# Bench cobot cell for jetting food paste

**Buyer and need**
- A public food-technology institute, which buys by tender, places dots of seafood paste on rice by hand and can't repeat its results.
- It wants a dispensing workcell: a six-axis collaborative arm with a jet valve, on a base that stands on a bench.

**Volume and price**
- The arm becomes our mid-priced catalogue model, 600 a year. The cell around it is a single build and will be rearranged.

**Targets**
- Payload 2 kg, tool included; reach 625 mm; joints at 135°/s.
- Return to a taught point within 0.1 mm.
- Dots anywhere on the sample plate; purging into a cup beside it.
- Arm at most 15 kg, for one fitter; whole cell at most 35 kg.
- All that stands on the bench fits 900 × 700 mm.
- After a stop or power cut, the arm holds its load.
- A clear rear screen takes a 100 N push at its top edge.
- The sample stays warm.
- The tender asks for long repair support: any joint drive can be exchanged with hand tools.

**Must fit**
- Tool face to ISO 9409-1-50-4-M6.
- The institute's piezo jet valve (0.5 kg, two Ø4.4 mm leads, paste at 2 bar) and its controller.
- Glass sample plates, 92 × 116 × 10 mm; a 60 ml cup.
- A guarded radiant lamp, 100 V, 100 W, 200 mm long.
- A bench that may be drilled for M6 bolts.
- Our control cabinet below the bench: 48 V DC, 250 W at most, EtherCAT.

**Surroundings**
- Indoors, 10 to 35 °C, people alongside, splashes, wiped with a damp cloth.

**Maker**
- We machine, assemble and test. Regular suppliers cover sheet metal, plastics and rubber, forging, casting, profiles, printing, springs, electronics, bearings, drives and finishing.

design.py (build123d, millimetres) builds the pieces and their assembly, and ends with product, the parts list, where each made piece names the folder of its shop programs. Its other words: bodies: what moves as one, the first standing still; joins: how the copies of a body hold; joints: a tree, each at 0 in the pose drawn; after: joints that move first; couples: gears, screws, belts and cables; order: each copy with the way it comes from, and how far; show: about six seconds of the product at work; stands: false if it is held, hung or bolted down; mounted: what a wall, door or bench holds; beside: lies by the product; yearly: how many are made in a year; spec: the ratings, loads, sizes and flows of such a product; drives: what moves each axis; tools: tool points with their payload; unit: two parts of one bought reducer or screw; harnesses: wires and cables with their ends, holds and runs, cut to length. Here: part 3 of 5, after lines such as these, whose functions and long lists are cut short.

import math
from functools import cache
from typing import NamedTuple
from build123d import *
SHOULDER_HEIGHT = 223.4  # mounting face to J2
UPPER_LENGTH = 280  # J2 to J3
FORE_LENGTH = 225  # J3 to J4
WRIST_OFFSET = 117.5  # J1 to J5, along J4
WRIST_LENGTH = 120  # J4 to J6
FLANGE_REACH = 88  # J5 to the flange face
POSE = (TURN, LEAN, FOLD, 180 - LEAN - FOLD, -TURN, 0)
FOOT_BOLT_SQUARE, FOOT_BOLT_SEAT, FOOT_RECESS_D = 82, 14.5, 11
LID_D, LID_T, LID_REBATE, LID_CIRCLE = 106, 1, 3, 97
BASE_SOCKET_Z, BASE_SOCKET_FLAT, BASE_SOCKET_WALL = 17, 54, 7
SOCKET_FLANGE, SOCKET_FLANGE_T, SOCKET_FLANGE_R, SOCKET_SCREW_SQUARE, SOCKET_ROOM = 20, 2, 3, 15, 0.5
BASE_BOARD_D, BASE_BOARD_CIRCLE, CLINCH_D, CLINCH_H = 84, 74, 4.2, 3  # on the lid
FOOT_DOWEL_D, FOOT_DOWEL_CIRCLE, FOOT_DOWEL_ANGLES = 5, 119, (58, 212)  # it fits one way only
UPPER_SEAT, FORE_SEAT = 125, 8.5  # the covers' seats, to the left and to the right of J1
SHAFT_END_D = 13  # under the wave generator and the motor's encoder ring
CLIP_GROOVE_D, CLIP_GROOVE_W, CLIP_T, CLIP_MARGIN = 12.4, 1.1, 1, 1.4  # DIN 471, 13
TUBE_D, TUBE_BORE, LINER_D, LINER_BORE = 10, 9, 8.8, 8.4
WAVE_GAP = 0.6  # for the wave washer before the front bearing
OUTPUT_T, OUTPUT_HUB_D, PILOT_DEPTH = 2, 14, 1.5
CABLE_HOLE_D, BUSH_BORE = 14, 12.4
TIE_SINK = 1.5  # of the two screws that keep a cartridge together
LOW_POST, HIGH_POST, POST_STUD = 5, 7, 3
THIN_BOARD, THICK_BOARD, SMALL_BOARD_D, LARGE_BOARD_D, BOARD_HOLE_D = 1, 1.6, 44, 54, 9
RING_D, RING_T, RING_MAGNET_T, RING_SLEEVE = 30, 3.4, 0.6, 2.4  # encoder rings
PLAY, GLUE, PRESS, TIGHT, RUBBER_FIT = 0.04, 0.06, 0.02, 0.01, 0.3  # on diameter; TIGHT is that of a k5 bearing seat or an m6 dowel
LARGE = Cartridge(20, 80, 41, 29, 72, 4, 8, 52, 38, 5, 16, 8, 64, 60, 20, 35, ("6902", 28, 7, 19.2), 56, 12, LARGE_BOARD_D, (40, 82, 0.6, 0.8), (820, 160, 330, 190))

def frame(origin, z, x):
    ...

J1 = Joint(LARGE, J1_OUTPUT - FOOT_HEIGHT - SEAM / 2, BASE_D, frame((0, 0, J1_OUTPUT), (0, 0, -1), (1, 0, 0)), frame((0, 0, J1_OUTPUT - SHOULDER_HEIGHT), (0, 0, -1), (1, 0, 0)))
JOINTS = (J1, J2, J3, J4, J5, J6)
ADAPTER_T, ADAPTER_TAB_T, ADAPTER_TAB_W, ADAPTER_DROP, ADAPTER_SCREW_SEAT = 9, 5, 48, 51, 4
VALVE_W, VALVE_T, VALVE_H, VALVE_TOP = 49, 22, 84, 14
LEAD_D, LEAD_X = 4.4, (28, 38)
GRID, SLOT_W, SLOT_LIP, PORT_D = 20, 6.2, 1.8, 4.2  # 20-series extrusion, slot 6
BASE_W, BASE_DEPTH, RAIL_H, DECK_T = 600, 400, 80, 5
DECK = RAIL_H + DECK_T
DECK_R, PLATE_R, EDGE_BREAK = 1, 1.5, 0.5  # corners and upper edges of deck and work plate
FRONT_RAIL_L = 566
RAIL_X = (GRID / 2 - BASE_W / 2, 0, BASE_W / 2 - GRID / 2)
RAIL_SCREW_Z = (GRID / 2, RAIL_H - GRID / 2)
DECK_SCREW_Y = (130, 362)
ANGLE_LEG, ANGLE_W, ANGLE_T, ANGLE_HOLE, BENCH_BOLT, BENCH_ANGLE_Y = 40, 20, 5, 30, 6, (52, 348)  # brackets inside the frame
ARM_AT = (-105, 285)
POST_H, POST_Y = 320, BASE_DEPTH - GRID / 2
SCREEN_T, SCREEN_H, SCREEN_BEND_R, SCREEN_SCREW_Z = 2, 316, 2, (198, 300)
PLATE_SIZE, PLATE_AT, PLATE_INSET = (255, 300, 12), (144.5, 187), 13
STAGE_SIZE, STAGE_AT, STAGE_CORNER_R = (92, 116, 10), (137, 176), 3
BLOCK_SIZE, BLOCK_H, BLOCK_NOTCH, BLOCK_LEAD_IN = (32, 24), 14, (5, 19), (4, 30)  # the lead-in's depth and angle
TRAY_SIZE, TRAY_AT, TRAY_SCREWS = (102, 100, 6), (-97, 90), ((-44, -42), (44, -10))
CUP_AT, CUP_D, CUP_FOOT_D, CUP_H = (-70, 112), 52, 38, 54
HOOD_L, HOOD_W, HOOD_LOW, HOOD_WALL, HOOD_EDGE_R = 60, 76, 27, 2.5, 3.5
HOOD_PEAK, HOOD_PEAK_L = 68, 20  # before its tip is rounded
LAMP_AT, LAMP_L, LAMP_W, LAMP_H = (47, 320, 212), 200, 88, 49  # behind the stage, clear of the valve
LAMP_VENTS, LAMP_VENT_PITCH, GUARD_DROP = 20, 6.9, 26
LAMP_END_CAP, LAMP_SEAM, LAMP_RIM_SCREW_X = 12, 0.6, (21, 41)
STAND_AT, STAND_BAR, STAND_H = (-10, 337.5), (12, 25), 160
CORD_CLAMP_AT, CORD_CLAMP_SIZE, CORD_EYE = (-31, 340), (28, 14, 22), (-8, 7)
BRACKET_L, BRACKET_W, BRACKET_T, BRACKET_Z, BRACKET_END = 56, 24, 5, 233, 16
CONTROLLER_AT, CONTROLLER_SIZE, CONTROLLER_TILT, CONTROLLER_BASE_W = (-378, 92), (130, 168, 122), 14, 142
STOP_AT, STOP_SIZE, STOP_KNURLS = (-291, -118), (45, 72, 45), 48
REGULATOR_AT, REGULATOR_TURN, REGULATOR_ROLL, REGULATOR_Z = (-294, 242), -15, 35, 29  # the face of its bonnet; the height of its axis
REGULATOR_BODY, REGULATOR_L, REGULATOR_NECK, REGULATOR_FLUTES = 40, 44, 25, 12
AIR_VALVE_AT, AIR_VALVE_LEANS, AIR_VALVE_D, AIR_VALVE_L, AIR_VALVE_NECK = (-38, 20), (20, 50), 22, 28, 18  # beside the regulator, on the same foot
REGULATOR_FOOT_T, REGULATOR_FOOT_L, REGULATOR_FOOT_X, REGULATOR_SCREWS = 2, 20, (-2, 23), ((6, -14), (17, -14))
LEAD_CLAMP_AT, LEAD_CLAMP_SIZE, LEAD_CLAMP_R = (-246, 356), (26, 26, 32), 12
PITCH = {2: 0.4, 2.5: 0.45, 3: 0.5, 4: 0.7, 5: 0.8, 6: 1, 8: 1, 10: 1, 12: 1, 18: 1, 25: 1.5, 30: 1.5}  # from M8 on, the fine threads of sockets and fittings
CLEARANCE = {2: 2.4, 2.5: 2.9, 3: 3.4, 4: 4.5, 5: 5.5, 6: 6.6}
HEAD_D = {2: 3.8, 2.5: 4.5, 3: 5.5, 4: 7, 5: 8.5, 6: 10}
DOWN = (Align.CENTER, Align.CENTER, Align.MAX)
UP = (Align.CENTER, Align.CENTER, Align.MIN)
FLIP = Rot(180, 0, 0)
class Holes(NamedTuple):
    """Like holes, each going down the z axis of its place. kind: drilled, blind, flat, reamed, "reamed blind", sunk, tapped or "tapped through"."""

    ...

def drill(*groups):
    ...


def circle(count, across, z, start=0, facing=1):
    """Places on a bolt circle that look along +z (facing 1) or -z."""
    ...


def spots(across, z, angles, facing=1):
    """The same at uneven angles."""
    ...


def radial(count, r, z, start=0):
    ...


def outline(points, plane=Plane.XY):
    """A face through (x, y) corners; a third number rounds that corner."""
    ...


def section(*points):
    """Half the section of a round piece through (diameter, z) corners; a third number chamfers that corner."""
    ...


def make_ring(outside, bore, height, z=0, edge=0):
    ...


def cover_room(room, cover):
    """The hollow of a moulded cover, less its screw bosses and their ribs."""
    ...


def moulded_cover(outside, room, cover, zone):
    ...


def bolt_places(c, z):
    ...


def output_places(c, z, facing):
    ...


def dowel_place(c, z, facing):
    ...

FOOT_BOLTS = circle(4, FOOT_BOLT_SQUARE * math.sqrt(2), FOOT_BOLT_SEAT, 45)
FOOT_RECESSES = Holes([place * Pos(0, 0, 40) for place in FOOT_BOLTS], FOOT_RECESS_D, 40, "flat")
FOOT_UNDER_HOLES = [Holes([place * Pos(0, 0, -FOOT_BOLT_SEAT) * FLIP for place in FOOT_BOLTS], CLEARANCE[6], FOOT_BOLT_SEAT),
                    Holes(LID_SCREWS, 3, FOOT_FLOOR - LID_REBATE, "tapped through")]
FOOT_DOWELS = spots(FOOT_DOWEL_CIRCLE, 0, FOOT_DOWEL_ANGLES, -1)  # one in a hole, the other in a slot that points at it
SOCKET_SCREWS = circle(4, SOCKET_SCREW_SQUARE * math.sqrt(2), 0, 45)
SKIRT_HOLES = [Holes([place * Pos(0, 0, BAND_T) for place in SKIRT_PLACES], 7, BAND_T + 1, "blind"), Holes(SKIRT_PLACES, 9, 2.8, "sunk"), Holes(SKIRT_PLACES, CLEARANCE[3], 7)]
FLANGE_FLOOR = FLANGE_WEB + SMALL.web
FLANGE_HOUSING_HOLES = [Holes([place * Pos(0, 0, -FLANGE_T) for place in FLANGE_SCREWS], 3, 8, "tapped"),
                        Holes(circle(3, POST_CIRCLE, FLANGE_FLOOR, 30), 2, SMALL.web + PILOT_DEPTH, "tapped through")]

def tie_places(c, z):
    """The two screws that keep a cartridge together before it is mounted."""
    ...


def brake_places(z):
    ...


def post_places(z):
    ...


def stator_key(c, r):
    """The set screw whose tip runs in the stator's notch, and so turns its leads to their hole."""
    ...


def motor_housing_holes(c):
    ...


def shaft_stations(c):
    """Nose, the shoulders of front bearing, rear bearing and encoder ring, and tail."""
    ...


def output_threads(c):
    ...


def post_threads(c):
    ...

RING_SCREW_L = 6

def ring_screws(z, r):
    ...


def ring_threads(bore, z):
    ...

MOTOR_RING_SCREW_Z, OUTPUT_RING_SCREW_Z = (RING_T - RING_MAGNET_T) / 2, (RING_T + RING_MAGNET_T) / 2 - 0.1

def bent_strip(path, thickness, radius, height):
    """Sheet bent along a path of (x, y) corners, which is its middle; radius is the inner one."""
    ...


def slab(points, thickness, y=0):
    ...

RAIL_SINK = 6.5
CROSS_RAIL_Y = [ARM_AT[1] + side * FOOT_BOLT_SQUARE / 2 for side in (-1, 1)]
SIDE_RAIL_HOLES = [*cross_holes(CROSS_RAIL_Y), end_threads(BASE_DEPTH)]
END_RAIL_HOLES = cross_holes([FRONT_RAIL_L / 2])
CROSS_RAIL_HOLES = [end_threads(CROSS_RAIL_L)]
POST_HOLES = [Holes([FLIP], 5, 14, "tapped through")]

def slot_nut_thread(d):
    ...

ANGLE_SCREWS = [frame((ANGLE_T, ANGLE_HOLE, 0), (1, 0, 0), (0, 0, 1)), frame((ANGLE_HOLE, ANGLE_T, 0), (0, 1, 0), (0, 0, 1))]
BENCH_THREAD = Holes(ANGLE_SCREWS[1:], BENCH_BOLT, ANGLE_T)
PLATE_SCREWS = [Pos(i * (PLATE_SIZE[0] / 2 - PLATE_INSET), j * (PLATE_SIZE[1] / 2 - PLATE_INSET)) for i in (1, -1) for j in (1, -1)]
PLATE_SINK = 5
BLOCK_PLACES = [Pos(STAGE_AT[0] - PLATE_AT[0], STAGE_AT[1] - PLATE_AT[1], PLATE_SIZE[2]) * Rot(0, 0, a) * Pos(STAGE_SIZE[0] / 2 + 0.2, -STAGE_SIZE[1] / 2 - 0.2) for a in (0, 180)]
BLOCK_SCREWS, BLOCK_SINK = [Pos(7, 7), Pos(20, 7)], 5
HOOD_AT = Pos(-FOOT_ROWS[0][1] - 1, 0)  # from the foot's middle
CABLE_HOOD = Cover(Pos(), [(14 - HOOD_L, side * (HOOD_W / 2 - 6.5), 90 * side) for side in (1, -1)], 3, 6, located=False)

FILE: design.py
STAND_SCREWS = [Pos(0, y) * FLIP for y in (-6.5, 6.5)]  # from under the deck
CORD_SCREW, CORD_SCREW_SEAT = Pos(4, 0), 15.5
CLAMP_SCREW, CLAMP_FOOT_T = Pos(0, -LEAD_CLAMP_SIZE[1] / 2 - 5), 3.5
DECK_SCREWS = [Pos(x, y, DECK_T) for x in RAIL_X for y in DECK_SCREW_Y]
POST_SCREWS = [*(Pos(x, POST_Y) * FLIP for x in RAIL_X[::2]), *(Pos(*STAND_AT) * p for p in STAND_SCREWS)]
DECK_CUT_HOLES = [Holes(DECK_SCREWS + POST_SCREWS, CLEARANCE[5], DECK_T), Holes([Pos(*ARM_AT, DECK_T - FOOT_BOLT_SEAT) * place for place in FOOT_BOLTS], CLEARANCE[6], DECK_T)]
DECK_HOLES = [Holes(DECK_SCREWS + POST_SCREWS, 11.2, 3.1, "sunk"), Holes(CABLE_HOOD.places(), 3, DECK_T, "tapped through").at(Pos(*ARM_AT, DECK_T) * HOOD_AT),
              Holes([Pos(0, 0, DECK_T) * place for place in (*(Pos(*PLATE_AT) * p for p in PLATE_SCREWS), *(Pos(*TRAY_AT) * Pos(*p) for p in TRAY_SCREWS),
                                                             Pos(*CORD_CLAMP_AT) * CORD_SCREW, Pos(*LEAD_CLAMP_AT) * CLAMP_SCREW,
                                                             *(Pos(*REGULATOR_AT) * Rot(0, 0, REGULATOR_TURN) * Pos(*p) for p in REGULATOR_SCREWS))], 4, DECK_T, "tapped through"),
              Holes(spots(FOOT_DOWEL_CIRCLE, DECK_T, FOOT_DOWEL_ANGLES), FOOT_DOWEL_D, DECK_T, "reamed").at(Pos(*ARM_AT))]
PLATE_HOLES = [Holes([Pos(0, 0, PLATE_SIZE[2]) * p for p in PLATE_SCREWS], CLEARANCE[4], PLATE_SIZE[2]), Holes([Pos(0, 0, PLATE_SIZE[2]) * p for p in PLATE_SCREWS], 8, PLATE_SINK, "flat"),
               Holes([block * screw for block in BLOCK_PLACES for screw in BLOCK_SCREWS], 3, 8.5, "tapped")]
BLOCK_HOLES = [Holes([Pos(0, 0, BLOCK_H) * p for p in BLOCK_SCREWS], CLEARANCE[3], BLOCK_H), Holes([Pos(0, 0, BLOCK_H) * p for p in BLOCK_SCREWS], 6, BLOCK_SINK, "flat")]


def make_deck():
    with BuildPart() as deck:
        with BuildSketch():
            RectangleRounded(BASE_W, BASE_DEPTH, DECK_R, align=(Align.CENTER, Align.MIN))
        extrude(amount=DECK_T)
        chamfer(deck.edges().group_by(Axis.Z)[-1], EDGE_BREAK)
        drill(*DECK_CUT_HOLES, *DECK_HOLES)
    return deck.part


def make_work_plate():
    with BuildPart() as plate:
        with BuildSketch():
            RectangleRounded(*PLATE_SIZE[:2], PLATE_R)
        extrude(amount=PLATE_SIZE[2])
        chamfer(plate.edges().group_by(Axis.Z)[-1], EDGE_BREAK)
        drill(*PLATE_HOLES)
    return plate.part


def make_stage():
    with BuildPart() as stage:
        with BuildSketch():
            RectangleRounded(*STAGE_SIZE[:2], STAGE_CORNER_R)
        extrude(amount=STAGE_SIZE[2])
    return stage.part


def make_corner_block():
    """The origin is the corner that takes the stage."""
    (w, d), (x, y) = BLOCK_SIZE, BLOCK_NOTCH
    with BuildPart() as block:
        extrude(outline([(0, 0, STAGE_CORNER_R), (-x, 0, 1), (-x, y - d, 1), (w - x, y - d, 1), (w - x, y, 1), (0, y, 1)]), amount=BLOCK_H)
        depth, angle = BLOCK_LEAD_IN
        notch = [outline([(out, -out, STAGE_CORNER_R + out), (out, 2 * y), (-2 * y, 2 * y), (-2 * y, -out)], Plane.XY.offset(z)) for out, z in ((0, BLOCK_H - depth), (depth * math.tan(math.radians(angle)), BLOCK_H))]
        loft(notch, ruled=True, mode=Mode.SUBTRACT)
        drill(*BLOCK_HOLES)
    return block.part


CUP_SEAT = (CUP_AT[0] - TRAY_AT[0], CUP_AT[1] - TRAY_AT[1])


def make_cup_tray():
    with BuildPart() as tray:
        with BuildSketch():
            RectangleRounded(*TRAY_SIZE[:2], 2)
            with Locations(*TRAY_SCREWS):
                Circle(2.5, mode=Mode.SUBTRACT)
            with Locations(CUP_SEAT):
                Circle(CUP_FOOT_D / 2 + 1.2, mode=Mode.SUBTRACT)
        extrude(amount=TRAY_SIZE[2])
    return tray.part


def make_cup():
    mouth = CUP_D - 6
    with BuildPart() as cup:
        revolve(section((0, 0), (CUP_FOOT_D, 0), (mouth, CUP_H - 1), (CUP_D, CUP_H - 1), (CUP_D, CUP_H), (mouth - 1.6, CUP_H), (CUP_FOOT_D - 1.6, 1), (0, 1)), Axis.Z)
    return cup.part


SCREEN_HOLES = [frame((side * (BASE_W / 2 + SCREEN_T), 0, z), (side, 0, 0), (0, 1, 0)) for side in (1, -1) for z in SCREEN_SCREW_Z]
SCREEN_RETURN, SCREEN_BACK = GRID / 2 - 1, GRID / 2 + 1  # from the screws to the front edge and to the back


def make_screen():
    """Its ends are bent forward along the posts. The origin is between the posts' feet."""
    x, y = (BASE_W + SCREEN_T) / 2, SCREEN_BACK + SCREEN_T / 2
    with BuildPart() as screen:
        add(bent_strip([(-x, -SCREEN_RETURN), (-x, y), (x, y), (x, -SCREEN_RETURN)], SCREEN_T, SCREEN_BEND_R, SCREEN_H))
        drill(Holes(SCREEN_HOLES, CLEARANCE[4], SCREEN_T))
    return screen.part


def hood_body(wall):
    """Low and flat, then rising to a point beside the foot's flare. x = 0 is at the foot."""
    lean, side, below = math.tan(math.radians(1.5)), HOOD_W / 2 - wall, -10
    profile = outline([(-below * lean, below), (-HOOD_PEAK * lean, HOOD_PEAK, HOOD_EDGE_R + 0.2), (-HOOD_PEAK_L, HOOD_LOW, 4), (HOOD_LOW * lean - HOOD_L, HOOD_LOW, 5), (below * lean - HOOD_L, below)])
    with BuildPart() as body:
        extrude(Plane.XZ * (Face(profile.outer_wire().offset_2d(-wall)) if wall else profile), amount=HOOD_W, both=True)
        extrude(outline([(way * (side - z * lean), z) for way, z in ((-1, below), (1, below), (1, HOOD_PEAK), (-1, HOOD_PEAK))], Plane.YZ), amount=2 * HOOD_L, both=True, mode=Mode.INTERSECT)
        fillet([edge for edge in body.edges() if abs(edge.center().Y) > 1 and edge.center().Z > 0], HOOD_EDGE_R - wall)
        split(bisect_by=Plane.XY)
    return body.part


BASE_PLUG_X = 30  # from the socket's face to the cable


@cache
def cable_hood_form():
    x = -BASE_SOCKET_FLAT - BASE_PLUG_X - HOOD_AT.position.X
    with BuildPart() as zone:  # all above the deck but the gates for the plug and its cable
        Box(200, 150, 100, align=UP)
        extrude(outline([(-12, 0), (12, 0), (10, 28, 6), (-10, 28, 6)], Plane.YZ.offset(2)), amount=-8, mode=Mode.SUBTRACT)
        extrude(outline([(x - 7, 0), (x + 7, 0), (x + 5.5, 23, 4), (x - 5.5, 23, 4)], Plane.XZ.offset(-HOOD_W / 2 - 2)), amount=8, mode=Mode.SUBTRACT)
    return hood_body(0), cover_room(hood_body(HOOD_WALL), CABLE_HOOD), CABLE_HOOD, zone.part


def make_cable_hood():
    return moulded_cover(*cable_hood_form())

BRACKET_SCREW_Z = (-6, 6)
STAND_HOLES = [Holes([frame((0, -STAND_BAR[1] / 2, BRACKET_Z - DECK + z), (0, -1, 0), (1, 0, 0)) for z in BRACKET_SCREW_Z], 4, 9, "tapped"), Holes(STAND_SCREWS, 5, 13, "tapped")]
LAMP_TAB, LAMP_TAB_T, LAMP_SCREW_X = 33, 3, -28  # from the lamp's left end
BRACKET_THREADS = Holes([Pos(LAMP_AT[0] + LAMP_SCREW_X - STAND_AT[0], y, BRACKET_T) for y in BRACKET_SCREW_Z], 4, BRACKET_T, "tapped through")
BRACKET_HOLES = Holes([Pos(0, y, BRACKET_T) for y in BRACKET_SCREW_Z], CLEARANCE[4], BRACKET_T)


def make_stand_upright():
    with BuildPart() as upright:
        Box(*STAND_BAR, STAND_H, align=UP)
        drill(*STAND_HOLES)
    return upright.part


def make_cord_clamp():
    """Screwed down over the lamp's cord."""
    (w, d, h), (x, z) = CORD_CLAMP_SIZE, CORD_EYE
    with BuildPart() as clamp:
        Box(w, d, h, align=UP)
        fillet(clamp.edges().filter_by(Axis.Z) + clamp.edges().group_by(Axis.Z)[-1], 2)
        with Locations((x, 0)):
            Box(LAMP_CORD_D - 1, d, z, align=UP, mode=Mode.SUBTRACT)
        top = [CORD_SCREW * Pos(0, 0, h)]
        drill(Holes([frame((x, d / 2, z), (0, 1, 0), (1, 0, 0))], LAMP_CORD_D + 0.2, d), Holes(top, CLEARANCE[4], h), Holes(top, 7.5, h - CORD_SCREW_SEAT))
    return clamp.part


def make_lamp_bracket():
    """The origin is on its back, between the two screws to the upright."""
    with BuildPart() as bracket:
        with BuildSketch():
            with Locations((BRACKET_L / 2 - BRACKET_END, 0)):
                RectangleRounded(BRACKET_L, BRACKET_W, 1.5)
        extrude(amount=BRACKET_T)
        drill(BRACKET_HOLES, BRACKET_THREADS)
    return bracket.part


# The lamp is bought complete. Its origin is the middle of its left end, at the lower rim.
LAMP_HOLES = Holes([frame((LAMP_SCREW_X, -LAMP_TAB_T, BRACKET_Z - LAMP_AT[2] + z), (0, -1, 0), (1, 0, 0)) for z in BRACKET_SCREW_Z], CLEARANCE[4], LAMP_TAB_T)
LAMP_CORD, LAMP_KNOB_Z = (42, 0, LAMP_H + 12), 33


def lamp_outline(inset, x):
    a, top = LAMP_W / 2 - inset, LAMP_H - inset
    return outline([(-a, 0), (a, 0), (a - 3, top - 16, 4), (a - 20, top, 4), (20 - a, top, 4), (3 - a, top - 16, 4)], Plane.YZ.offset(x))


def lamp_hood(inset, x):
    """Its roof is hipped at both ends."""
    top, far = LAMP_H - inset, LAMP_L - x
    with BuildPart() as hood:
        extrude(lamp_outline(inset, x), amount=far - x)
        add(slab([(x, 0), (far, 0), (far, top - 9), (far - LAMP_END_CAP, top + 1), (x + LAMP_END_CAP, top + 1), (x, top - 9)], LAMP_W), mode=Mode.INTERSECT)
    return hood.part


def make_lamp_shell():
    with BuildPart() as shell:
        add(lamp_hood(0, 0))
        add(lamp_hood(1.5, 2), mode=Mode.SUBTRACT)
        for z, height in ((12, 7), (22, 7), (35, 9)):
            with Locations((LAMP_L / 2, 0, z)), GridLocations(LAMP_VENT_PITCH, 0, LAMP_VENTS, 1):
                Box(3, LAMP_W, height, align=UP, mode=Mode.SUBTRACT)
        for x in (LAMP_END_CAP + 1, LAMP_L - LAMP_END_CAP - 1):  # the seams of the end caps
            extrude(lamp_outline(-1, x) - lamp_outline(LAMP_SEAM, x), amount=LAMP_SEAM / 2, both=True, mode=Mode.SUBTRACT)
        with Locations(LAMP_CORD):  # the cord's gland, on its collar
            Cylinder(6, LAMP_CORD[2] - LAMP_H, align=DOWN)
        with Locations((*LAMP_CORD[:2], LAMP_H)):
            Cone(12, 8, 3, align=UP)
        with Locations((-4, LAMP_W / 2 - 12, 5)):  # the guard's thumb screw
            Cylinder(4.5, 8, rotation=(0, 90, 0))
        with Locations((LAMP_CORD[0], -6, LAMP_H + 7), (LAMP_L + 8, -12, LAMP_KNOB_Z), *[(x, 0.5 - LAMP_W / 2, 3.5) for x in LAMP_RIM_SCREW_X]):  # screw heads
            Cylinder(2, 2, rotation=(90, 0, 0))
        with Locations((LAMP_L + 8, 0, LAMP_KNOB_Z)):  # the end knob and its handle
            Cylinder(12, 16, rotation=(0, 90, 0))
        with Locations((LAMP_L + 14, 0, LAMP_KNOB_Z)):
            Cylinder(1.5, 69, align=UP)
    return shell.part


def make_lamp_reflector():
    with BuildPart() as reflector:
        with Locations((LAMP_L / 2, 0, 0)):
            Box(LAMP_L, LAMP_W, 5, align=DOWN)
            Box(LAMP_L - 10, LAMP_W - 12, 5, align=DOWN, mode=Mode.SUBTRACT)
        add(lamp_hood(5, 4))
        add(lamp_hood(6, 5), mode=Mode.SUBTRACT)
    return reflector.part


def make_lamp_tab():
    with BuildPart() as tab:
        with Locations((0, 0, BRACKET_Z - LAMP_AT[2] + 2)):
            Box(LAMP_TAB, LAMP_TAB_T, 28, align=(Align.MAX, Align.MAX, Align.CENTER))
        drill(LAMP_HOLES)
    return tab.part


def make_lamp_tube():
    with BuildPart() as tube:
        with Locations((LAMP_L / 2, 0, 16)):
            Cylinder(5, LAMP_L - 10, rotation=(0, 90, 0))
    return tube.part


def make_lamp_guard():
    y = LAMP_W / 2 - 3
    hoops = [[(x, -y, -5), (x, 4 - y, -GUARD_DROP), (x, y - 4, -GUARD_DROP), (x, y, -5)] for x in range(12, LAMP_L, 44)]
    runners = [[(2, side, -5), (2, side, 1.2 - GUARD_DROP), (LAMP_L - 2, side, 1.2 - GUARD_DROP), (LAMP_L - 2, side, -5)] for side in (-29, 29)]
    with BuildPart() as guard:
        for corners in hoops + runners:
            with BuildLine() as wire:
                FilletPolyline(*corners, radius=4)
            with BuildSketch(Plane(corners[0], z_dir=Vector(corners[1]) - Vector(corners[0]))):
                Circle(0.8)
            sweep(path=wire.line)
        split(bisect_by=Plane.XY.offset(-5), keep=Keep.BOTTOM)
    return guard.part


# The valve controller is bought complete. Its origin is the lower rear edge, on which it tilts.
CONTROLLER_SOCKETS = [(x, 0, 70) for x in (22, 44)]
CONTROLLER_SUPPLY, CONTROLLER_TRIGGER = (-46, 0, 36), (-12, 0, 40)
CONTROLLER_FOOT, BEZEL_T = 16, 8
CONTROLLER_SCREWS = [*(frame((side * (CONTROLLER_SIZE[0] / 2 - 3), -CONTROLLER_SIZE[1], z), (0, -1, 0), (1, 0, 0)) for side in (1, -1) for z in (24, 94, 118)),
                     *(frame((CONTROLLER_SIZE[0] / 2 + 3, y, z), (1, 0, 0), (0, 1, 0)) for y in (-120, -90) for z in (55, 89))]


def controller_front(offset):
    return Plane.XZ.offset(CONTROLLER_SIZE[1] + offset)


def make_controller_case():
    w, d, h = CONTROLLER_SIZE
    with BuildPart() as case:
        with BuildSketch(Plane.XZ):
            with Locations((0, (h + CONTROLLER_FOOT) / 2)):
                RectangleRounded(w, h - CONTROLLER_FOOT, 4)
            with Locations(*[(side * w / 2, z) for side in (1, -1) for z in (30, 98, 110)]):
                Rectangle(3, 2.5, mode=Mode.SUBTRACT)
        extrude(amount=d)
        with BuildSketch(controller_front(0), Plane.XZ.offset(BEZEL_T)):  # the bezels at both ends
            with Locations((0, CONTROLLER_FOOT)):
                RectangleRounded(w + 3, h + 1.5 - CONTROLLER_FOOT, 4, align=(Align.CENTER, Align.MIN))
        extrude(amount=-BEZEL_T)
    return case.part


def make_unit_screw():
    """The head of a screw on a bought unit."""
    with BuildPart() as head:
        revolve(section((0, 0), (4.8, 0), (4.8, 1.8, 0.6), (0, 1.8)), Axis.Z)
        with BuildSketch(Plane.XY.offset(0.6)):
            RegularPolygon(1, 6, major_radius=False)
        extrude(amount=2, mode=Mode.SUBTRACT)
    return head.part


def make_controller_face():
    w, _, h = CONTROLLER_SIZE
    with BuildPart() as face:
        with BuildSketch(controller_front(0)):
            with Locations((0, CONTROLLER_FOOT + 50)):
                RectangleRounded(w - 14, 99, 5)
        extrude(amount=3)
        with BuildSketch(controller_front(3)):
            with Locations((1, 76)):
                Rectangle(92, 56)
            with Locations((10, 32), (27, 32)):  # the two buttons
                Circle(5)
                Circle(3.5, mode=Mode.SUBTRACT)
        extrude(amount=-2, mode=Mode.SUBTRACT)
    return face.part


def make_controller_screen():
    with BuildPart() as screen:
        with BuildSketch(controller_front(1)):
            with Locations((1, 76)):
                Rectangle(92, 56)
        extrude(amount=1)
    return screen.part


def make_controller_plate():
    with BuildPart() as plate:
        with BuildSketch(Plane.YZ.offset(CONTROLLER_SIZE[0] / 2)):
            with Locations((-105, 72)):
                RectangleRounded(42, 46, 3)
        extrude(amount=3)
    return plate.part


def make_controller_stand():
    d = CONTROLLER_SIZE[1]
    drop = (d - 14) * math.tan(math.radians(CONTROLLER_TILT))
    with BuildPart() as stand:
        Box(CONTROLLER_BASE_W, d + 6, CONTROLLER_FOOT, align=(Align.CENTER, Align.MAX, Align.MIN))
        for x in (-52, 36):
            extrude(outline([(16 - d, 0), (24 - d, 0), (18 - d, 1 - drop), (14 - d, -drop)], Plane.YZ.offset(x)), amount=16)
    return stand.part


# The stop box, the air regulator and its hand valve are bought complete.
STOP_GLAND, STOP_END_T = (0, STOP_SIZE[1] / 2 + 16, STOP_SIZE[2] / 2), 4
STOP_ENDS = [frame((0, side * STOP_SIZE[1] / 2, STOP_SIZE[2] / 2), (0, side, 0), (1, 0, 0)) for side in (-1, 1)]
STOP_WELLS = Holes([end * place for end in STOP_ENDS for place in circle(4, 50, 0, 45)], 6, 2)


def make_stop_box():
    w, d, h = STOP_SIZE
    with BuildPart() as box:
        Box(w, d, h, align=UP)
        fillet(box.edges().filter_by(Axis.Y).group_by(Axis.Z)[-1], 4)
        with BuildSketch(*[Plane(end).offset(-STOP_END_T) for end in STOP_ENDS]):  # the seams of the end plates
            Rectangle(w + 2, h + 2)
            RectangleRounded(w - 1, h - 1, 4, mode=Mode.SUBTRACT)
        extrude(amount=-0.5, mode=Mode.SUBTRACT)
        with Locations((0, 0, h)), GridLocations(6, 0, 6, 1):  # the flutes of its extruded body
            Box(1, d - 2 * STOP_END_T, 0.8, mode=Mode.SUBTRACT)
        with BuildSketch():  # the slotted foot
            add(outline([(-w / 2 - 2, d / 2), (w / 2 + 2, d / 2), (w / 2 + 2, d / 2 + 10, 3), (-w / 2 - 2, d / 2 + 10, 3)]))
            with Locations((0, d / 2 + 10)):
                SlotOverall(12, 4, rotation=90, mode=Mode.SUBTRACT)
        extrude(amount=3)
        gland = Plane(STOP_GLAND, (1, 0, 0), (0, 1, 0))  # a domed nut on a hexagon
        revolve(gland.location * outline([(0, 0), (7.5, 0, 3), (7.5, -16), (0, -16)], Plane.XZ), Axis(gland.origin, gland.z_dir))
        with BuildSketch(gland.offset(-16), gland.offset(-10)):
            RegularPolygon(8, 6, major_radius=False)
        extrude(amount=4)
        drill(STOP_WELLS, Holes(STOP_ENDS[:1], 13, 1.5))
    return box.part


def make_stop_button():
    with BuildPart() as button:
        revolve(outline([(0, 0), (9, 0), (9, 9), (13, 10), (15, 16, 1), (15, 22, 3), (0, 24)], Plane.XZ), Axis.Z)
        with BuildSketch(Plane.XY.offset(17)), PolarLocations(15.2, STOP_KNURLS):
            Circle(0.6)
        extrude(amount=6, mode=Mode.SUBTRACT)
    return button.part


# Regulator and hand valve lie on their sides, each held in the foot by the nut on its neck. Their z is toward the knob, from the back of the foot. The regulator's ports look along x, and the hand valve's lean 20° and 50° from it.
PUSH_IN_L, PANEL_NUT_T, NECK_L, SPINDLE_D = 10, 4, 14, 8
REGULATOR_PORTS = [radial(1, REGULATOR_BODY / 2 + 5, z)[0] for z in (-22, -35)]  # out, in
AIR_VALVE_PORTS = [radial(1, AIR_VALVE_D / 2 + 1, z, lean)[0] for z, lean in zip((-7, -21), AIR_VALVE_LEANS)]  # in, out
GAUGE_PORT = Holes(radial(1, REGULATOR_BODY / 2, -28, 180), 10, 7)
SPINDLE_THREAD = Holes([Pos(0, 0, REGULATOR_FOOT_T + PANEL_NUT_T + NECK_L)], SPINDLE_D, NECK_L)
BOWL_THREAD = Holes([Pos(0, 0, -REGULATOR_L) * FLIP], 30, 6)
EXHAUST_PORT = Holes(radial(1, AIR_VALVE_D / 2 + 1, -10, 180), 5, 5)


def make_regulator():
    """The square body with its bonnet and threaded neck."""
    with BuildPart() as regulator:
        Box(REGULATOR_BODY, REGULATOR_BODY, REGULATOR_L, align=DOWN)
        fillet(regulator.edges().filter_by(Axis.Z), 5)
        chamfer(regulator.edges().group_by(Axis.Z)[-1], 2)
        with BuildSketch(*[Plane.XY.offset(z) for z in (-13, 3 - REGULATOR_L)]):  # the seams of bonnet and bowl
            Rectangle(REGULATOR_BODY + 1, REGULATOR_BODY + 1)
            RectangleRounded(REGULATOR_BODY - 2, REGULATOR_BODY - 2, 4, mode=Mode.SUBTRACT)
        extrude(amount=0.5, both=True, mode=Mode.SUBTRACT)
        with Locations(*[(0, -REGULATOR_BODY / 2, z) for z in (-20, -27, -34)]):  # ribs
            Box(28, 4, 3)
        Cylinder(REGULATOR_NECK / 2, REGULATOR_FOOT_T + PANEL_NUT_T, align=UP)
        with Locations(*REGULATOR_PORTS):
            Cylinder(5.5, 6, align=DOWN)
        drill(GAUGE_PORT, BOWL_THREAD, Holes(REGULATOR_PORTS, 2.5, 20))
    return regulator.part


def make_regulator_sleeve():
    """The spring's housing, between nut and knob."""
    return make_ring(REGULATOR_NECK - 2, SPINDLE_D, NECK_L, REGULATOR_FOOT_T + PANEL_NUT_T, 0.5)


def make_regulator_knob():
    start, d = REGULATOR_FOOT_T + PANEL_NUT_T + NECK_L, REGULATOR_NECK - 2
    with BuildPart() as knob:
        revolve(section((0, start - NECK_L), (SPINDLE_D, start - NECK_L), (SPINDLE_D, start), (d, start), (d - 1, start + 9, 1.5), (0, start + 9)), Axis.Z)
        with BuildSketch(Plane.XY.offset(start)), PolarLocations(d / 2 + 0.4, REGULATOR_FLUTES):
            Circle(1.4)
        extrude(amount=9, mode=Mode.SUBTRACT)
    return knob.part


def make_regulator_bowl():
    """With its drain."""
    with BuildPart() as bowl:
        revolve(outline([(r, -REGULATOR_L - z, *edge) for r, z, *edge in ((0, -6), (15, -6), (15, 0), (17, 0), (17, 10), (15.5, 10), (14.5, 38, 7), (4, 38), (4, 44), (0, 44))], Plane.XZ), Axis.Z)
    return bowl.part


def make_gauge():
    with BuildPart() as gauge:
        revolve(section((0, -7), (10, -7), (10, 0), (22, 0), (22, 5, 1), (18, 5), (18, 4), (0, 4)), Axis.Z)
    return gauge.part


def make_push_in():
    with BuildPart() as fitting:
        revolve(section((2.5, 0), (9, 0), (9, PUSH_IN_L - 3, 0.5), (6.5, PUSH_IN_L - 3), (6.5, PUSH_IN_L - 1.5), (9.5, PUSH_IN_L - 1.5), (9.5, PUSH_IN_L, 0.4), (2.5, PUSH_IN_L)), Axis.Z)
    return fitting.part


def make_panel_nut(d):
    with BuildPart() as nut:
        add(make_ring(d + 7, d, PANEL_NUT_T, edge=0.5))
        with PolarLocations(d / 2 + 4, REGULATOR_FLUTES):
            Cylinder(1.2, PANEL_NUT_T, align=UP, mode=Mode.SUBTRACT)
    return nut.part


def make_air_valve():
    """It shuts the air off and vents the reservoir for filling."""
    front = REGULATOR_FOOT_T + PANEL_NUT_T
    with BuildPart() as valve:
        revolve(section((0, -AIR_VALVE_L), (AIR_VALVE_D, -AIR_VALVE_L, 1.5), (AIR_VALVE_D, 0), (AIR_VALVE_NECK, 0), (AIR_VALVE_NECK, front), (AIR_VALVE_NECK - 1.5, front),
                        (AIR_VALVE_NECK - 1.5, front + 10, 1.5), (0, front + 10)), Axis.Z)
        with BuildSketch(Plane.XY.offset(front + 10)):
            RegularPolygon(4, 6, major_radius=False)
            Circle(1.8, mode=Mode.SUBTRACT)
        extrude(amount=6)
        with Locations(*AIR_VALVE_PORTS, *EXHAUST_PORT.places):
            Cylinder(5, 4, align=DOWN)
        drill(EXHAUST_PORT, Holes(AIR_VALVE_PORTS, 2.5, 10))
    return valve.part


def make_silencer():
    with BuildPart() as silencer:
        revolve(section((0, -EXHAUST_PORT.depth), (EXHAUST_PORT.d, -EXHAUST_PORT.depth), (EXHAUST_PORT.d, 0), (9, 0), (9, 8), (18, 9), (18, 25, 2), (0, 25)), Axis.Z)
        with BuildSketch(Plane.XY.offset(12)), PolarLocations(9, REGULATOR_FLUTES):
            Rectangle(2, 1.5)
        extrude(amount=9, mode=Mode.SUBTRACT)
    return silencer.part


def regulator_foot_face(foot):
    """The upright of the foot, seen from the front, down to a height."""
    (left, right), (x, z) = REGULATOR_FOOT_X, AIR_VALVE_AT
    eyes = (((0, REGULATOR_Z), REGULATOR_NECK), (AIR_VALVE_AT, AIR_VALVE_NECK))
    with BuildSketch() as face:
        add(outline([(left, foot), (right, foot), (right, 8), (8, REGULATOR_Z - 8), (x, z), (x, z - 12), (left, z - 12)]))
        for at, d in eyes:
            with Locations(at):
                Circle(d / 2 + 3.5)
                Circle(d / 2 + 0.25, mode=Mode.SUBTRACT)
    return face.sketch.face()


def make_regulator_foot():
    (left, right), t = REGULATOR_FOOT_X, REGULATOR_FOOT_T
    with BuildPart() as foot:
        extrude(Plane.XZ * regulator_foot_face(3 * t), amount=t)
        add(bent_strip([(-REGULATOR_FOOT_L, t / 2), (-t / 2, t / 2), (-t / 2, 3 * t)], t, t, right - left).moved(Plane.YZ.offset(left).location))
        drill(Holes([Pos(*p, t) for p in REGULATOR_SCREWS], CLEARANCE[4], t))
    return foot.part


BASE_CABLE_D, LAMP_CORD_D = 8, 5.6
LEAD_CLAMP_EYES = {LAMP_CORD_D: (6, 9), BASE_CABLE_D: (-4, 12), 2 * LEAD_D: (1, 24)}  # cable, and its y and z


def make_lead_clamp():
    w = LEAD_CLAMP_SIZE[0]
    with BuildPart() as clamp:
        Box(*LEAD_CLAMP_SIZE, align=UP)
        fillet(clamp.edges().filter_by(Axis.Z), LEAD_CLAMP_R)
        fillet(clamp.edges().group_by(Axis.Z)[-1], LEAD_CLAMP_R - 4)
        with BuildSketch(), Locations(CLAMP_SCREW.position / 2):
            SlotCenterToCenter(-CLAMP_SCREW.position.Y, 10, rotation=90)
        extrude(amount=CLAMP_FOOT_T)
        drill(Holes([CLAMP_SCREW * Pos(0, 0, CLAMP_FOOT_T)], CLEARANCE[4], CLAMP_FOOT_T), *(Holes(radial(1, w / 2, z), d + 0.2, w).at(Pos(0, y)) for d, (y, z) in LEAD_CLAMP_EYES.items()))
    return clamp.part


# ================================================================ Standard parts and connectors
HEADS = {  # diameter and height
    "ISO4762": {d: (head, d) for d, head in HEAD_D.items()},
    "ISO7380": {3: (5.7, 1.65)},
    "ISO10642": {3: (6.7, 1.85), 5: (11.2, 3.1)},
    "TAPPING": {2.2: (4.2, 1.8)},
}
WASHER = (9, 4.3, 0.8)  # ISO 7089 M4
KEYS = {2: 1.5, 2.2: 1.5, 2.5: 2, 3: 2.5, 4: 3, 5: 4, 6: 5}


def make_screw(standard, d, length):
    head, high = HEADS[standard][d]
    tip = [(0, -length), (0.2 * d, -length), (d, 0.8 * d - length)] if standard == "TAPPING" else [(0, -length), (d, -length, 0.12 * d)]
    crowns = {"ISO4762": [(d, 0), (head, 0), (head, high, 0.1 * d), (0, high)], "ISO10642": [(d, -high), (head, 0), (0, 0)]}
    crown = crowns.get(standard, [(d, 0), (head, 0), (head, 0.3 * high), (0.85 * head, 0.7 * high), (0.55 * head, high), (0, high)])
    with BuildPart() as screw:
        revolve(section(*tip, *crown), Axis.Z)
        with BuildSketch(Plane.XY.offset(crown[-1][1])):
            RegularPolygon(KEYS[d] / 2 * (1 if standard == "ISO4762" else 0.8), 6, major_radius=False)
        extrude(amount=-0.55 * high, mode=Mode.SUBTRACT)
    return screw.part


def make_set_screw(d, length):
    with BuildPart() as screw:
        revolve(section((0, -length), (d, -length, 0.12 * d), (d, 0), (0, 0)), Axis.Z)
        with BuildSketch():
            RegularPolygon(0.225 * d, 6, major_radius=False)
        extrude(amount=-0.6 * d, mode=Mode.SUBTRACT)
    return screw.part


def make_dowel(d, length):
    with BuildPart() as dowel:
        revolve(section((0, 0), (d + TIGHT, 0, 0.3), (d + TIGHT, length, 0.3), (0, length)), Axis.Z)
    return dowel.part


def make_socket(d, depth):
    """A round panel socket, screwed in down to the collar under its hexagon at z = 0."""
    with BuildPart() as socket:
        with BuildSketch():
            RegularPolygon(d / 2 + 1, 6, major_radius=False, rotation=30)
        extrude(amount=2.5)
        revolve(section((0, -depth), (d, -depth, 0.5), (d, 0), (d + 4, 0), (d + 4, 0.6), (d, 0.6), (d, 9, 0.5), (0, 9)), Axis.Z)
    return socket.part


INSERT_D, INSERT_DEPTH, SOCKET_KEY, SOCKET_BACK = 10, 5, 1.5, 6.5  # of the M12 pair


def keyed_insert(play=0):
    """The plug's insert, with the way for the socket's key toward -y, where the cable leaves."""
    with BuildPart() as insert:
        with BuildSketch(Plane.XY.offset(9)):
            Circle(INSERT_D / 2 - play)
            with Locations((0, -INSERT_D / 2)):
                Rectangle(SOCKET_KEY + 2 * play, 2 + 2 * play, mode=Mode.SUBTRACT)
        extrude(amount=play - INSERT_DEPTH)
    return insert.part


def make_base_socket():
    """Its four screws fix the angle of its key, so that the angled plug points at the hood's gate."""
    with BuildPart() as socket:
        with BuildSketch():
            RectangleRounded(SOCKET_FLANGE, SOCKET_FLANGE, SOCKET_FLANGE_R)
            with Locations(*SOCKET_SCREWS):
                Circle(1.35, mode=Mode.SUBTRACT)
        extrude(amount=SOCKET_FLANGE_T)
        revolve(section((0, -SOCKET_BACK), (12, -SOCKET_BACK, 0.5), (12, 9, 0.5), (0, 9)), Axis.Z)
        add(keyed_insert(), mode=Mode.SUBTRACT)
    return socket.part


def make_socket_cap():
    with BuildPart() as cap:
        revolve(outline([(4, 3), (4.6, 3), (4.6, 5.5), (5, 7), (5, 8.4), (4.8, 8.6), (5, 8.8), (5, 13, 2.5), (0, 13), (0, 9), (4, 9)], Plane.XZ), Axis.Z)
    return cap.part


BASE_PLUG_TAIL = 26


def make_base_plug():
    with BuildPart() as plug:
        revolve(section((12, 3), (15, 3), (15, 16), (13, 16), (13, BASE_PLUG_X + 7, 2), (0, BASE_PLUG_X + 7), (0, 9), (12, 9)), Axis.Z)
        with Locations(frame((0, -BASE_PLUG_TAIL, BASE_PLUG_X), (0, -1, 0), (1, 0, 0))):
            Cone(6, 4.8, BASE_PLUG_TAIL, align=DOWN)
        add(keyed_insert(0.05))
    return plug.part


FOOT = Pos(*ARM_AT, DECK)
SHOULDER = FOOT * Rot(0, 0, POSE[0]) * Pos(0, 0, SHOULDER_HEIGHT)
LEANING = SHOULDER * Rot(POSE[1], 0, 0)
FOLDED = LEANING * Pos(0, 0, UPPER_LENGTH) * Rot(POSE[2], 0, 0)
UPPER = LEANING * frame((-UPPER_SEAT, 0, 0), (-1, 0, 0), (0, 0, 1))
FORE = FOLDED * frame((FORE_SEAT, 0, 0), (1, 0, 0), (0, 0, 1))
WRIST = FOLDED * Pos(-WRIST_OFFSET, 0, FORE_LENGTH) * Rot(POSE[3] - 180, 0, 0)
HAND = WRIST * Pos(0, 0, -WRIST_LENGTH) * Rot(0, 0, POSE[4])
TOOL = HAND * Pos(FLANGE_REACH, 0, 0) * Rot(POSE[5], 0, 0)
FLANGE = TOOL * Rot(0, 90, 0)
VALVE = TOOL * Pos(ADAPTER_T, 0, VALVE_TOP - VALVE_H)
LINKS = ("base", "shoulder", "upper arm", "forearm", "wrist", "hand", "flange")
AXES = [link * joint.housed for link, joint in zip((FOOT, SHOULDER, UPPER, FORE, WRIST, HAND), JOINTS)]  # each cartridge's fixed side
OUTPUTS = [link * joint.driven for link, joint in zip((SHOULDER, UPPER, FORE, WRIST, HAND, FLANGE), JOINTS)]  # and its turning side
BASE_BOARD, TOOL_BOARD = FOOT * Pos(0, 0, LID_REBATE + CLINCH_H), FLANGE * Pos(0, 0, FLANGE_FLOOR + LOW_POST)
ON_DECK = Pos(0, 0, DECK)
LAMP = Pos(*LAMP_AT)
CONTROLLER = Pos(*CONTROLLER_AT) * Rot(-CONTROLLER_TILT, 0, 0)
STOP = Pos(*STOP_AT)
REGULATOR_FOOT = Pos(*REGULATOR_AT, DECK) * Rot(0, 0, REGULATOR_TURN)
REGULATOR = REGULATOR_FOOT * frame((0, 0, REGULATOR_Z), (0, -1, 0), (-1, 0, 0)) * Rot(0, 0, -REGULATOR_ROLL)
AIR_VALVE = REGULATOR_FOOT * frame((AIR_VALVE_AT[0], 0, AIR_VALVE_AT[1]), (0, -1, 0), (0, 0, 1))


def point(place, x=0, y=0, z=0):
    return [round(v, 3) for v in (place * Pos(x, y, z)).position]


def way(place, x=0, y=0, z=1):
    return [round(v, 6) for v in ((place * Pos(x, y, z)).position - place.position).normalized()]


# ================================================================ Bill of materials, joins and order of assembly
PIECES, PLACES, BODIES, JOINS, ORDER, DRIVE_PARTS = {}, {}, {link: [] for link in LINKS}, [], [], []
WHITE, BLUE = "#ecebe8 paint", "#5f87c6 paint"
DRIVE_BOARDS = ("Drive board 54", "Drive board 54", "Elbow drive board", "Drive board 44", "Drive board 44", "Hand drive board")


def made(name, material, finish):
    PIECES[name] = {"folder": name.lower().replace(" ", "_"), "material": material, "finish": finish}
    return name


def bought(name, what, finish=None, grams=None, **more):
    PIECES[name] = {"bought": what, **({"finish": finish, "grams": round(grams, 1)} if finish else {}), **more}
    return name


def threads(*groups, male=False):
    return [{"male": male, "d": h.d, "pitch": PITCH[h.d], "from": point(place), "to": point(place, z=-h.depth)} for h in groups for place in h.places]


def tapped(name, *groups):
    PIECES[name]["threads"] = threads(*[h for h in groups if "tapped" in h.kind])
    return name


def place(piece, body, *locations):
    """Notes where copies of a piece lie, and gives their names."""
    before = PLACES.setdefault(piece, [])
    names = [f"{piece}-{len(before) + k + 1}" for k in range(len(locations))]
    before.extend(locations)
    BODIES.setdefault(body, []).extend(names)
    return names


def put(steps, copies, side=None, travel=40):
    steps.append({"put": copies, **({"from": side, "travel": travel} if side else {})})
    return copies[0]


def put_group(steps, name, inner, side, travel):
    ORDER.append({"group": name, "steps": inner})
    put(steps, ["@" + name], side, travel)


def drive_screws(steps, body, standard, d, length, places):
    """Screws into metal go in with medium threadlocker, but for those that bear on plastic; it is no join here"""
    kinds = {"ISO4762": "Cap screw M", "ISO4026": "Set screw M", "ISO7380": "Button screw M", "ISO10642": "Sunk screw M", "TAPPING": "Tapping screw "}
    piece = bought(f"{kinds[standard]}{d}x{length}", f"{standard} {'M' * (standard != 'TAPPING')}{d}x{length}")
    sides = {}
    for name, at in zip(place(piece, body, *places), places):
        sides.setdefault(tuple(round(v, 4) + 0 for v in way(at)), []).append(name)
    return [put(steps, names, list(side), length + 25) for side, names in sides.items()]


def set_dowels(steps, body, d, length, depth, places, into, join="press"):
    dowels = place(bought(f"Dowel {d}x{length}", f"ISO2338 {d}x{length}"), body, *[at * Pos(0, 0, -depth) for at in places])
    put(steps, dowels, way(places[0]), 20)
    JOINS.extend([dowel, into, join] for dowel in dowels)


def screw_down_plastic(length, places):
    """M4 screws on washers."""
    for copy, at in zip(place(bought("Washer M4", "ISO7089 M4"), "base", *places), places):
        put(ORDER, [copy], way(at), 20)
    drive_screws(ORDER, "base", "ISO4762", 4, length, [at * Pos(0, 0, WASHER[2]) for at in places])


def build_cartridge(arm, k):
    """Builds joint k's cartridge aside, then screws it into its link from the seam."""
    c, at, out, fixed, turning, rotor = JOINTS[k].cartridge, AXES[k], OUTPUTS[k], LINKS[k], LINKS[k + 1], f"J{k + 1} rotor"
    front, rear, n, (bearing, bearing_d, *_), (gear_g, race_g, motor_g, brake_g) = way(at, z=-1), way(at), c.size, c.bearing, c.grams
    gear = f"strain wave reducer size {n}, 100:1, cup type with crossed roller bearing, {c.torque[0]} N m rated"
    stator = f"frameless motor stator {c.stator_d} x {c.stator_length}, 18 slots, 48 V, {c.torque[2]} N m"
    brake = f"spring-applied brake {c.brake_d} x {c.brake_length}, 48 V, {c.torque[3]} N m"
    steps, shaft_steps, carrier_steps, tube_steps = [], [], [], []

    def ball_bearing(z):
        inner = place(bought(f"Bearing {bearing} inner", f"BEARING {bearing}"), rotor, at * Pos(0, 0, z))
        return inner + place(bought(f"Bearing {bearing} outer", f"BEARING {bearing}"), fixed, at * Pos(0, 0, z))

    def encoder_ring(name, body, seat, bore, screw_z, grams):
        """Slides a ring on loose, and gives the places of its set screws."""
        what = f"nonius magnet ring {RING_D}, 32 pole pairs outside and 31 inside, on a steel hub with bore {bore}"
        put(steps, place(bought(name, what, "blackened steel", grams, threads=threads(ring_threads(bore, screw_z))), body, seat), rear, 20)
        return [seat * p for p in ring_screws(screw_z, bore / 2 + RING_SCREW_L)]

    def set_air_gap(body, screws):
        """The ring is pushed onto a plastic feeler of AIR_GAP that lies on its reader, and locked there."""
        drive_screws(steps, body, "ISO4026", 2, RING_SCREW_L, screws)

    def standoffs(z, height):
        ends = threads(Holes([Pos()], 2, POST_STUD), male=True) + threads(Holes([Pos(0, 0, height)], 2, 4.2))
        put(steps, place(bought(f"Standoff {height}", f"hexagon standoff M2 x {height}, male and female", "brass", 0.5, threads=ends), fixed, *[at * p for p in post_places(z)]), rear, 20)

    housing = put(steps, place(tapped(made(f"Motor housing {n}", "aluminium 6061-T6", "aluminium"), *motor_housing_holes(c)), fixed, at))
    drive_screws(steps, fixed, "ISO4026", 2, 3, [at * stator_key(c, c.stator_d / 2 + 1.9)])
    winding = place(bought(f"Stator winding {n}", stator, "copper", 0.37 * motor_g), fixed, at)
    core = put(steps, place(bought(f"Stator core {n}", stator, "steel", 0.45 * motor_g), fixed, at) + winding, front, 60)

    shaft = put(shaft_steps, place(made(f"Rotor shaft {n}", "steel C45", "blackened steel"), rotor, at))
    bush = put(shaft_steps, place(bought("Tail bush", "plain bush 10 x 11 x 6, PEEK with PTFE", "beige plastic", 0.2, material="PEEK"), rotor, at * Pos(0, 0, shaft_stations(c)[-1])), rear, 20)
    magnets = put(shaft_steps, place(bought(f"Magnet rotor {n}", f"frameless motor rotor {c.rotor_d}, 16 NdFeB poles", "nickel", 0.18 * motor_g), rotor, at), rear, 70)
    rings = [put(shaft_steps, ball_bearing(c.front_bearing), front)]
    put_group(steps, f"J{k + 1} shaft", shaft_steps, front, 90)  # on a mandrel, which keeps the magnets off the stator until both bearings are in

    carrier = put(carrier_steps, place(made(f"Front carrier {n}", "aluminium 6061-T6", "aluminium"), fixed, at))
    seal = put(carrier_steps, place(bought("Shaft seal", "lip seal 15 x 23 x 3", "black rubber", 2, material="rubber NBR"), fixed, at * Pos(0, 0, c.carrier_at)), front, 20)
    washer = bought(f"Wave washer {bearing_d}", f"bearing preload wave washer {bearing_d}, 1.2 free, 20 N at {WAVE_GAP}", "steel", 0.5, flexible=True)
    put(carrier_steps, place(washer, fixed, at * Pos(0, 0, c.washer_at)), rear, 20)
    put_group(steps, f"J{k + 1} carrier", carrier_steps, front, 50)
    rings.append(put(steps, ball_bearing(c.rear_bearing), rear))  # pressed by its inner ring, with the shaft's nose on the anvil
    snap = put(steps, place(bought("Snap ring", "circlip SW 15 x 1, without lugs", "blackened steel", 0.5, material="spring steel"), rotor, at * Pos(0, 0, c.retainer_at)), rear, 30)

    put(steps, place(bought(f"Gear O-ring {n}", f"ORING {c.spigot_d + 3}x1"), fixed, at * Pos(0, 0, c.gear_length - 0.4)), front, 20)
    cam = put(steps, place(bought(f"Wave generator {n}", gear, "steel", 0.12 * gear_g), rotor, at), front, 20)  # pressed up to its shoulder, with the shaft's tail on the anvil
    clip = put(steps, place(bought("Circlip", "DIN 471 circlip 13 x 1", "blackened steel", 0.5, material="spring steel"), rotor, at * Pos(0, 0, c.cam_at - CLIP_T)), front, 20)
    cup = place(bought(f"Flexspline {n}", gear, "steel", 0.05 * gear_g), turning, out)
    race = place(bought(f"Output race {n}", gear, "steel", race_g, threads=threads(output_threads(c))), turning, out)
    put(steps, cup + race + [copy for name, share in (("Circular spline", 0.5 - race_g / gear_g), ("Outer race", 0.31), ("Crossed rollers", 0.02))
                             for copy in place(bought(f"{name} {n}", gear, "steel", share * gear_g), fixed, at)], front)
    drive_screws(steps, fixed, "ISO4762", 2, 16, [at * p for p in tie_places(c, c.bolt_seat + TIE_SINK)])

    put(steps, place(made(f"Bearing retainer {bearing_d}", "stainless steel 304", "stainless steel"), fixed, at * Pos(0, 0, c.retainer_at)), rear)
    yoke = put(steps, [*place(bought(f"Brake yoke {n}", brake, "blackened steel", 0.8 * brake_g, threads=threads(post_threads(c))), fixed, at),
                       *place(bought(f"Brake coil {n}", brake, "copper", 0.1 * brake_g), fixed, at),
                       *place(bought(f"Brake armature {n}", brake, "steel", 0.035 * brake_g), fixed, at),
                       *place(bought(f"Brake disc {n}", brake, "steel", 0.065 * brake_g), rotor, at)], rear)
    drive_screws(steps, fixed, "ISO4762", 2.5, 20 if c is LARGE else 16, [at * p for p in brake_places(c.back)])
    motor_ring = encoder_ring("Motor encoder ring", rotor, at * Pos(0, 0, c.motor_ring_at) * Rot(0, 0, 90), SHAFT_END_D, MOTOR_RING_SCREW_Z, 16)

    set_dowels(steps, turning, 3, 10, 5, [out * p for p in dowel_place(c, 0, -1)], race[0], "glue")  # slid in with retaining compound: a press would load the cup and the rollers
    flange = put(steps, place(made(f"Output flange {n}", "aluminium 7075-T6", "aluminium"), turning, out), front)
    tube = put(tube_steps, place(made(f"Cable tube {n}", "stainless steel 304", "stainless steel"), turning, out))
    liner = put(tube_steps, place(bought(f"Cable liner {n}", f"nylon sleeve {LINER_D} x 0.2, {c.tube_length:.0f} long", "white plastic", 0.5, material="PA6"), turning, out), rear, 100)
    # The tube goes through the tail bush into the glue in the flange, on which the cartridge stands while it cures: it sets in line with the bush, free of side load.
    put_group(steps, f"J{k + 1} tube", tube_steps, rear, 110)

    standoffs(c.back, LOW_POST)
    put(steps, place(made("Encoder board", "FR4", "green plastic"), fixed, at * Pos(0, 0, c.encoder_at)), rear, 20)
    standoffs(c.encoder_at + THIN_BOARD, HIGH_POST)
    set_air_gap(rotor, motor_ring)
    set_air_gap(turning, encoder_ring("Output encoder ring", turning, at * Pos(0, 0, c.output_ring_at) * Rot(0, 0, 90), TUBE_D, OUTPUT_RING_SCREW_Z, 15))
    drive = put(steps, place(made(DRIVE_BOARDS[k], "FR4", "green plastic"), fixed, at * Pos(0, 0, c.drive_at)), rear, 20)
    drive_screws(steps, fixed, "ISO4762", 2, 5, [at * p for p in post_places(c.drive_at + THICK_BOARD)])
    mast = put(steps, place(made("Wire mast", "ABS", "black plastic"), fixed, at * Pos(0, 0, c.drive_at + THICK_BOARD)), rear, 20)

    JOINS.extend([[core, housing, "glue"], [magnets, shaft, "glue"], [tube, flange, "glue"], [liner, tube, "glue"], [mast, drive, "glue"], [clip, shaft, "snap"], [snap, shaft, "snap"],
                  [seal, carrier, "press"], *([part, shaft, "press"] for part in (cam, bush, *rings))])
    DRIVE_PARTS.append(dict(core=core, winding=winding[0], magnets=magnets, cam=cam, cup=cup[0], yoke=yoke, drive=drive, mast=mast))
    put_group(arm, f"J{k + 1} cartridge", steps, front, 150)
    drive_screws(arm, fixed, "ISO4762", c.bolt, 25, [at * p for p in bolt_places(c, c.bolt_seat)])

def mount_link(arm, k, piece, at):
    """Screws the next link to joint k's output."""
    joint, body, out, steps = JOINTS[k], LINKS[k + 1], OUTPUTS[k], []
    c, link = joint.cartridge, put(steps, place(piece, body, at))
    if joint is not J1:
        seal = bought(f"Seam seal {c.size}", f"lip seal for a bore of {c.bore}, coated NBR", "dark grey rubber", 2, material="rubber NBR")
        JOINS.append([put(steps, place(seal, body, out * Pos(0, 0, joint.seam)), way(out), 20), link, "press"])
    bush = bought(f"Cable bush {c.size}", f"barbed nylon cable bush {CABLE_HOLE_D} for a wall of {c.web}", "black plastic", 0.3, material="PA6")
    JOINS.append([put(steps, place(bush, body, out), way(out), 70), link, "press"])
    put_group(arm, body, steps, way(out, z=-1), 60)
    drive_screws(arm, body, "ISO4762", c.out_screw, c.out_length, [out * p for p in output_places(c, -OUTPUT_T - c.web, -1)])


def casting(name, *groups):
    return tapped(made(name, "aluminium A356", WHITE), *groups)


def profile(name, *groups):
    return tapped(made(name, "aluminium 6063-T6", "aluminium"), *groups)


def slot_nuts(steps, d, places, side, travel):
    """The farthest goes in first; a spring ball keeps each where it is pushed."""
    nut = bought(f"Slot nut M{d}", f"slot nut M{d} with spring ball, for slot 6", "zinc steel", 3, threads=threads(slot_nut_thread(d)))
    for copy in place(nut, "base", *sorted(places, key=lambda at: round(at.position.dot(Vector(side))))):
        put(steps, [copy], side, travel)


def nuts_for(places):
    """The places of the slot nuts behind a bracket's screws."""
    return [frame(point(at, z=-ANGLE_T), way(at), (0, 0, 1)) for at in places]


def build_frame():
    """Gives the brackets that take four bolts from under the bench, against the turning of the cell at a hard stop."""
    up, rail, inside = [0, 0, 1], profile("Side rail", *SIDE_RAIL_HOLES), BASE_W / 2 - GRID
    left, middle, right = (frame((x, 0, RAIL_H / 2), (0, 1, 0), (side, 0, 0)) for x, side in zip(RAIL_X, (-1, 1, -1)))
    corners = [Pos(x, y, z) * Rot(0, 0, 90 * k) for k, (x, y) in enumerate(((-inside, 0), (inside, 0), (inside, BASE_DEPTH), (-inside, BASE_DEPTH))) for z in RAIL_SCREW_Z]
    feet = [frame((side * inside, y, 0), (0, side, 0), (-side, 0, 0)) for side in (-1, 1) for y in BENCH_ANGLE_Y]
    corner_screws, foot_screws = [at * p for at in corners for p in ANGLE_SCREWS], [at * ANGLE_SCREWS[0] for at in feet]

    def deck_nuts(x):
        return [Pos(x, y, RAIL_H) for y in DECK_SCREW_Y]

    def outer_rail(name, piece, at, outward, *nuts):
        steps = []
        put(steps, place(piece, "base", at))
        slot_nuts(steps, 5, [*nuts, *nuts_for(p for p in corner_screws + foot_screws if way(p, z=-1) == outward)], way(at), BASE_W)
        put_group(ORDER, name, steps, outward, 40)

    put(ORDER, place(rail, "base", middle))
    slot_nuts(ORDER, 5, deck_nuts(0), way(middle), BASE_W)
    put(ORDER, place(profile("Cross rail", *CROSS_RAIL_HOLES), "base", *[frame((-GRID / 2, y, RAIL_H / 2), (-1, 0, 0), (0, 1, 0)) for y in CROSS_RAIL_Y]), [-1, 0, 0])
    drive_screws(ORDER, "base", "ISO4762", 5, 25, [middle * p * Pos(0, 0, -RAIL_SINK) for p in SIDE_RAIL_HOLES[0].places])
    slot_nuts(ORDER, 6, [Pos(*point(FOOT * p)[:2], RAIL_H) * Rot(0, 0, 90) for p in FOOT_BOLTS], [-1, 0, 0], 260)
    outer_rail("left rail", rail, left, [-1, 0, 0], *deck_nuts(RAIL_X[0]))
    drive_screws(ORDER, "base", "ISO4762", 5, 25, [left * p * Pos(0, 0, -RAIL_SINK) for p in SIDE_RAIL_HOLES[0].places])
    for name, y, side in (("front rail", -GRID / 2, -1), ("rear rail", BASE_DEPTH + GRID / 2, 1)):
        at = frame((-FRONT_RAIL_L / 2, y, RAIL_H / 2), (1, 0, 0), (0, side, 0))
        outer_rail(name, profile("End rail"), at, [0, side, 0])
        drive_screws(ORDER, "base", "ISO4762", 5, 25, [at * p * Pos(0, 0, -RAIL_SINK) for p in END_RAIL_HOLES[0].places])
    outer_rail("right rail", rail, right, [1, 0, 0], *deck_nuts(RAIL_X[2]))
    put(ORDER, place(bought("Corner bracket", "angle bracket 40 x 40 x 20 for slot 6", "aluminium", 22), "base", *corners), up, 90)
    drive_screws(ORDER, "base", "ISO4762", 5, 10, corner_screws)
    bolted = place(bought("Bench bracket", f"floor bracket 40 x 40 x 20 for slot 6, its foot tapped M{BENCH_BOLT}", "zinc steel", 65, threads=threads(BENCH_THREAD)), "base", *feet)
    put(ORDER, bolted, up, 90)
    drive_screws(ORDER, "base", "ISO4762", 5, 10, foot_screws)

    at, steps = Pos(0, 0, RAIL_H), []
    deck = put(steps, place(tapped(made("Deck", "aluminium 5052-H32", "aluminium"), *DECK_HOLES), "base", at))
    set_dowels(steps, "base", FOOT_DOWEL_D, 10, DECK_T, [FOOT * p * FLIP for p in FOOT_DOWELS], deck)
    put(steps, place(profile("Post", *POST_HOLES), "base", *[Pos(x, POST_Y, DECK) for x in RAIL_X[::2]]), up)
    put(steps, place(tapped(made("Stand upright", "aluminium 6061-T6", "#8f8b85 anodised aluminium"), *STAND_HOLES), "base", ON_DECK * Pos(*STAND_AT)), up)
    drive_screws(steps, "base", "ISO10642", 5, 16, [at * p for p in POST_SCREWS])
    put_group(ORDER, "deck", steps, up, 40)
    drive_screws(ORDER, "base", "ISO10642", 5, 10, [at * p for p in DECK_SCREWS])
    return bolted
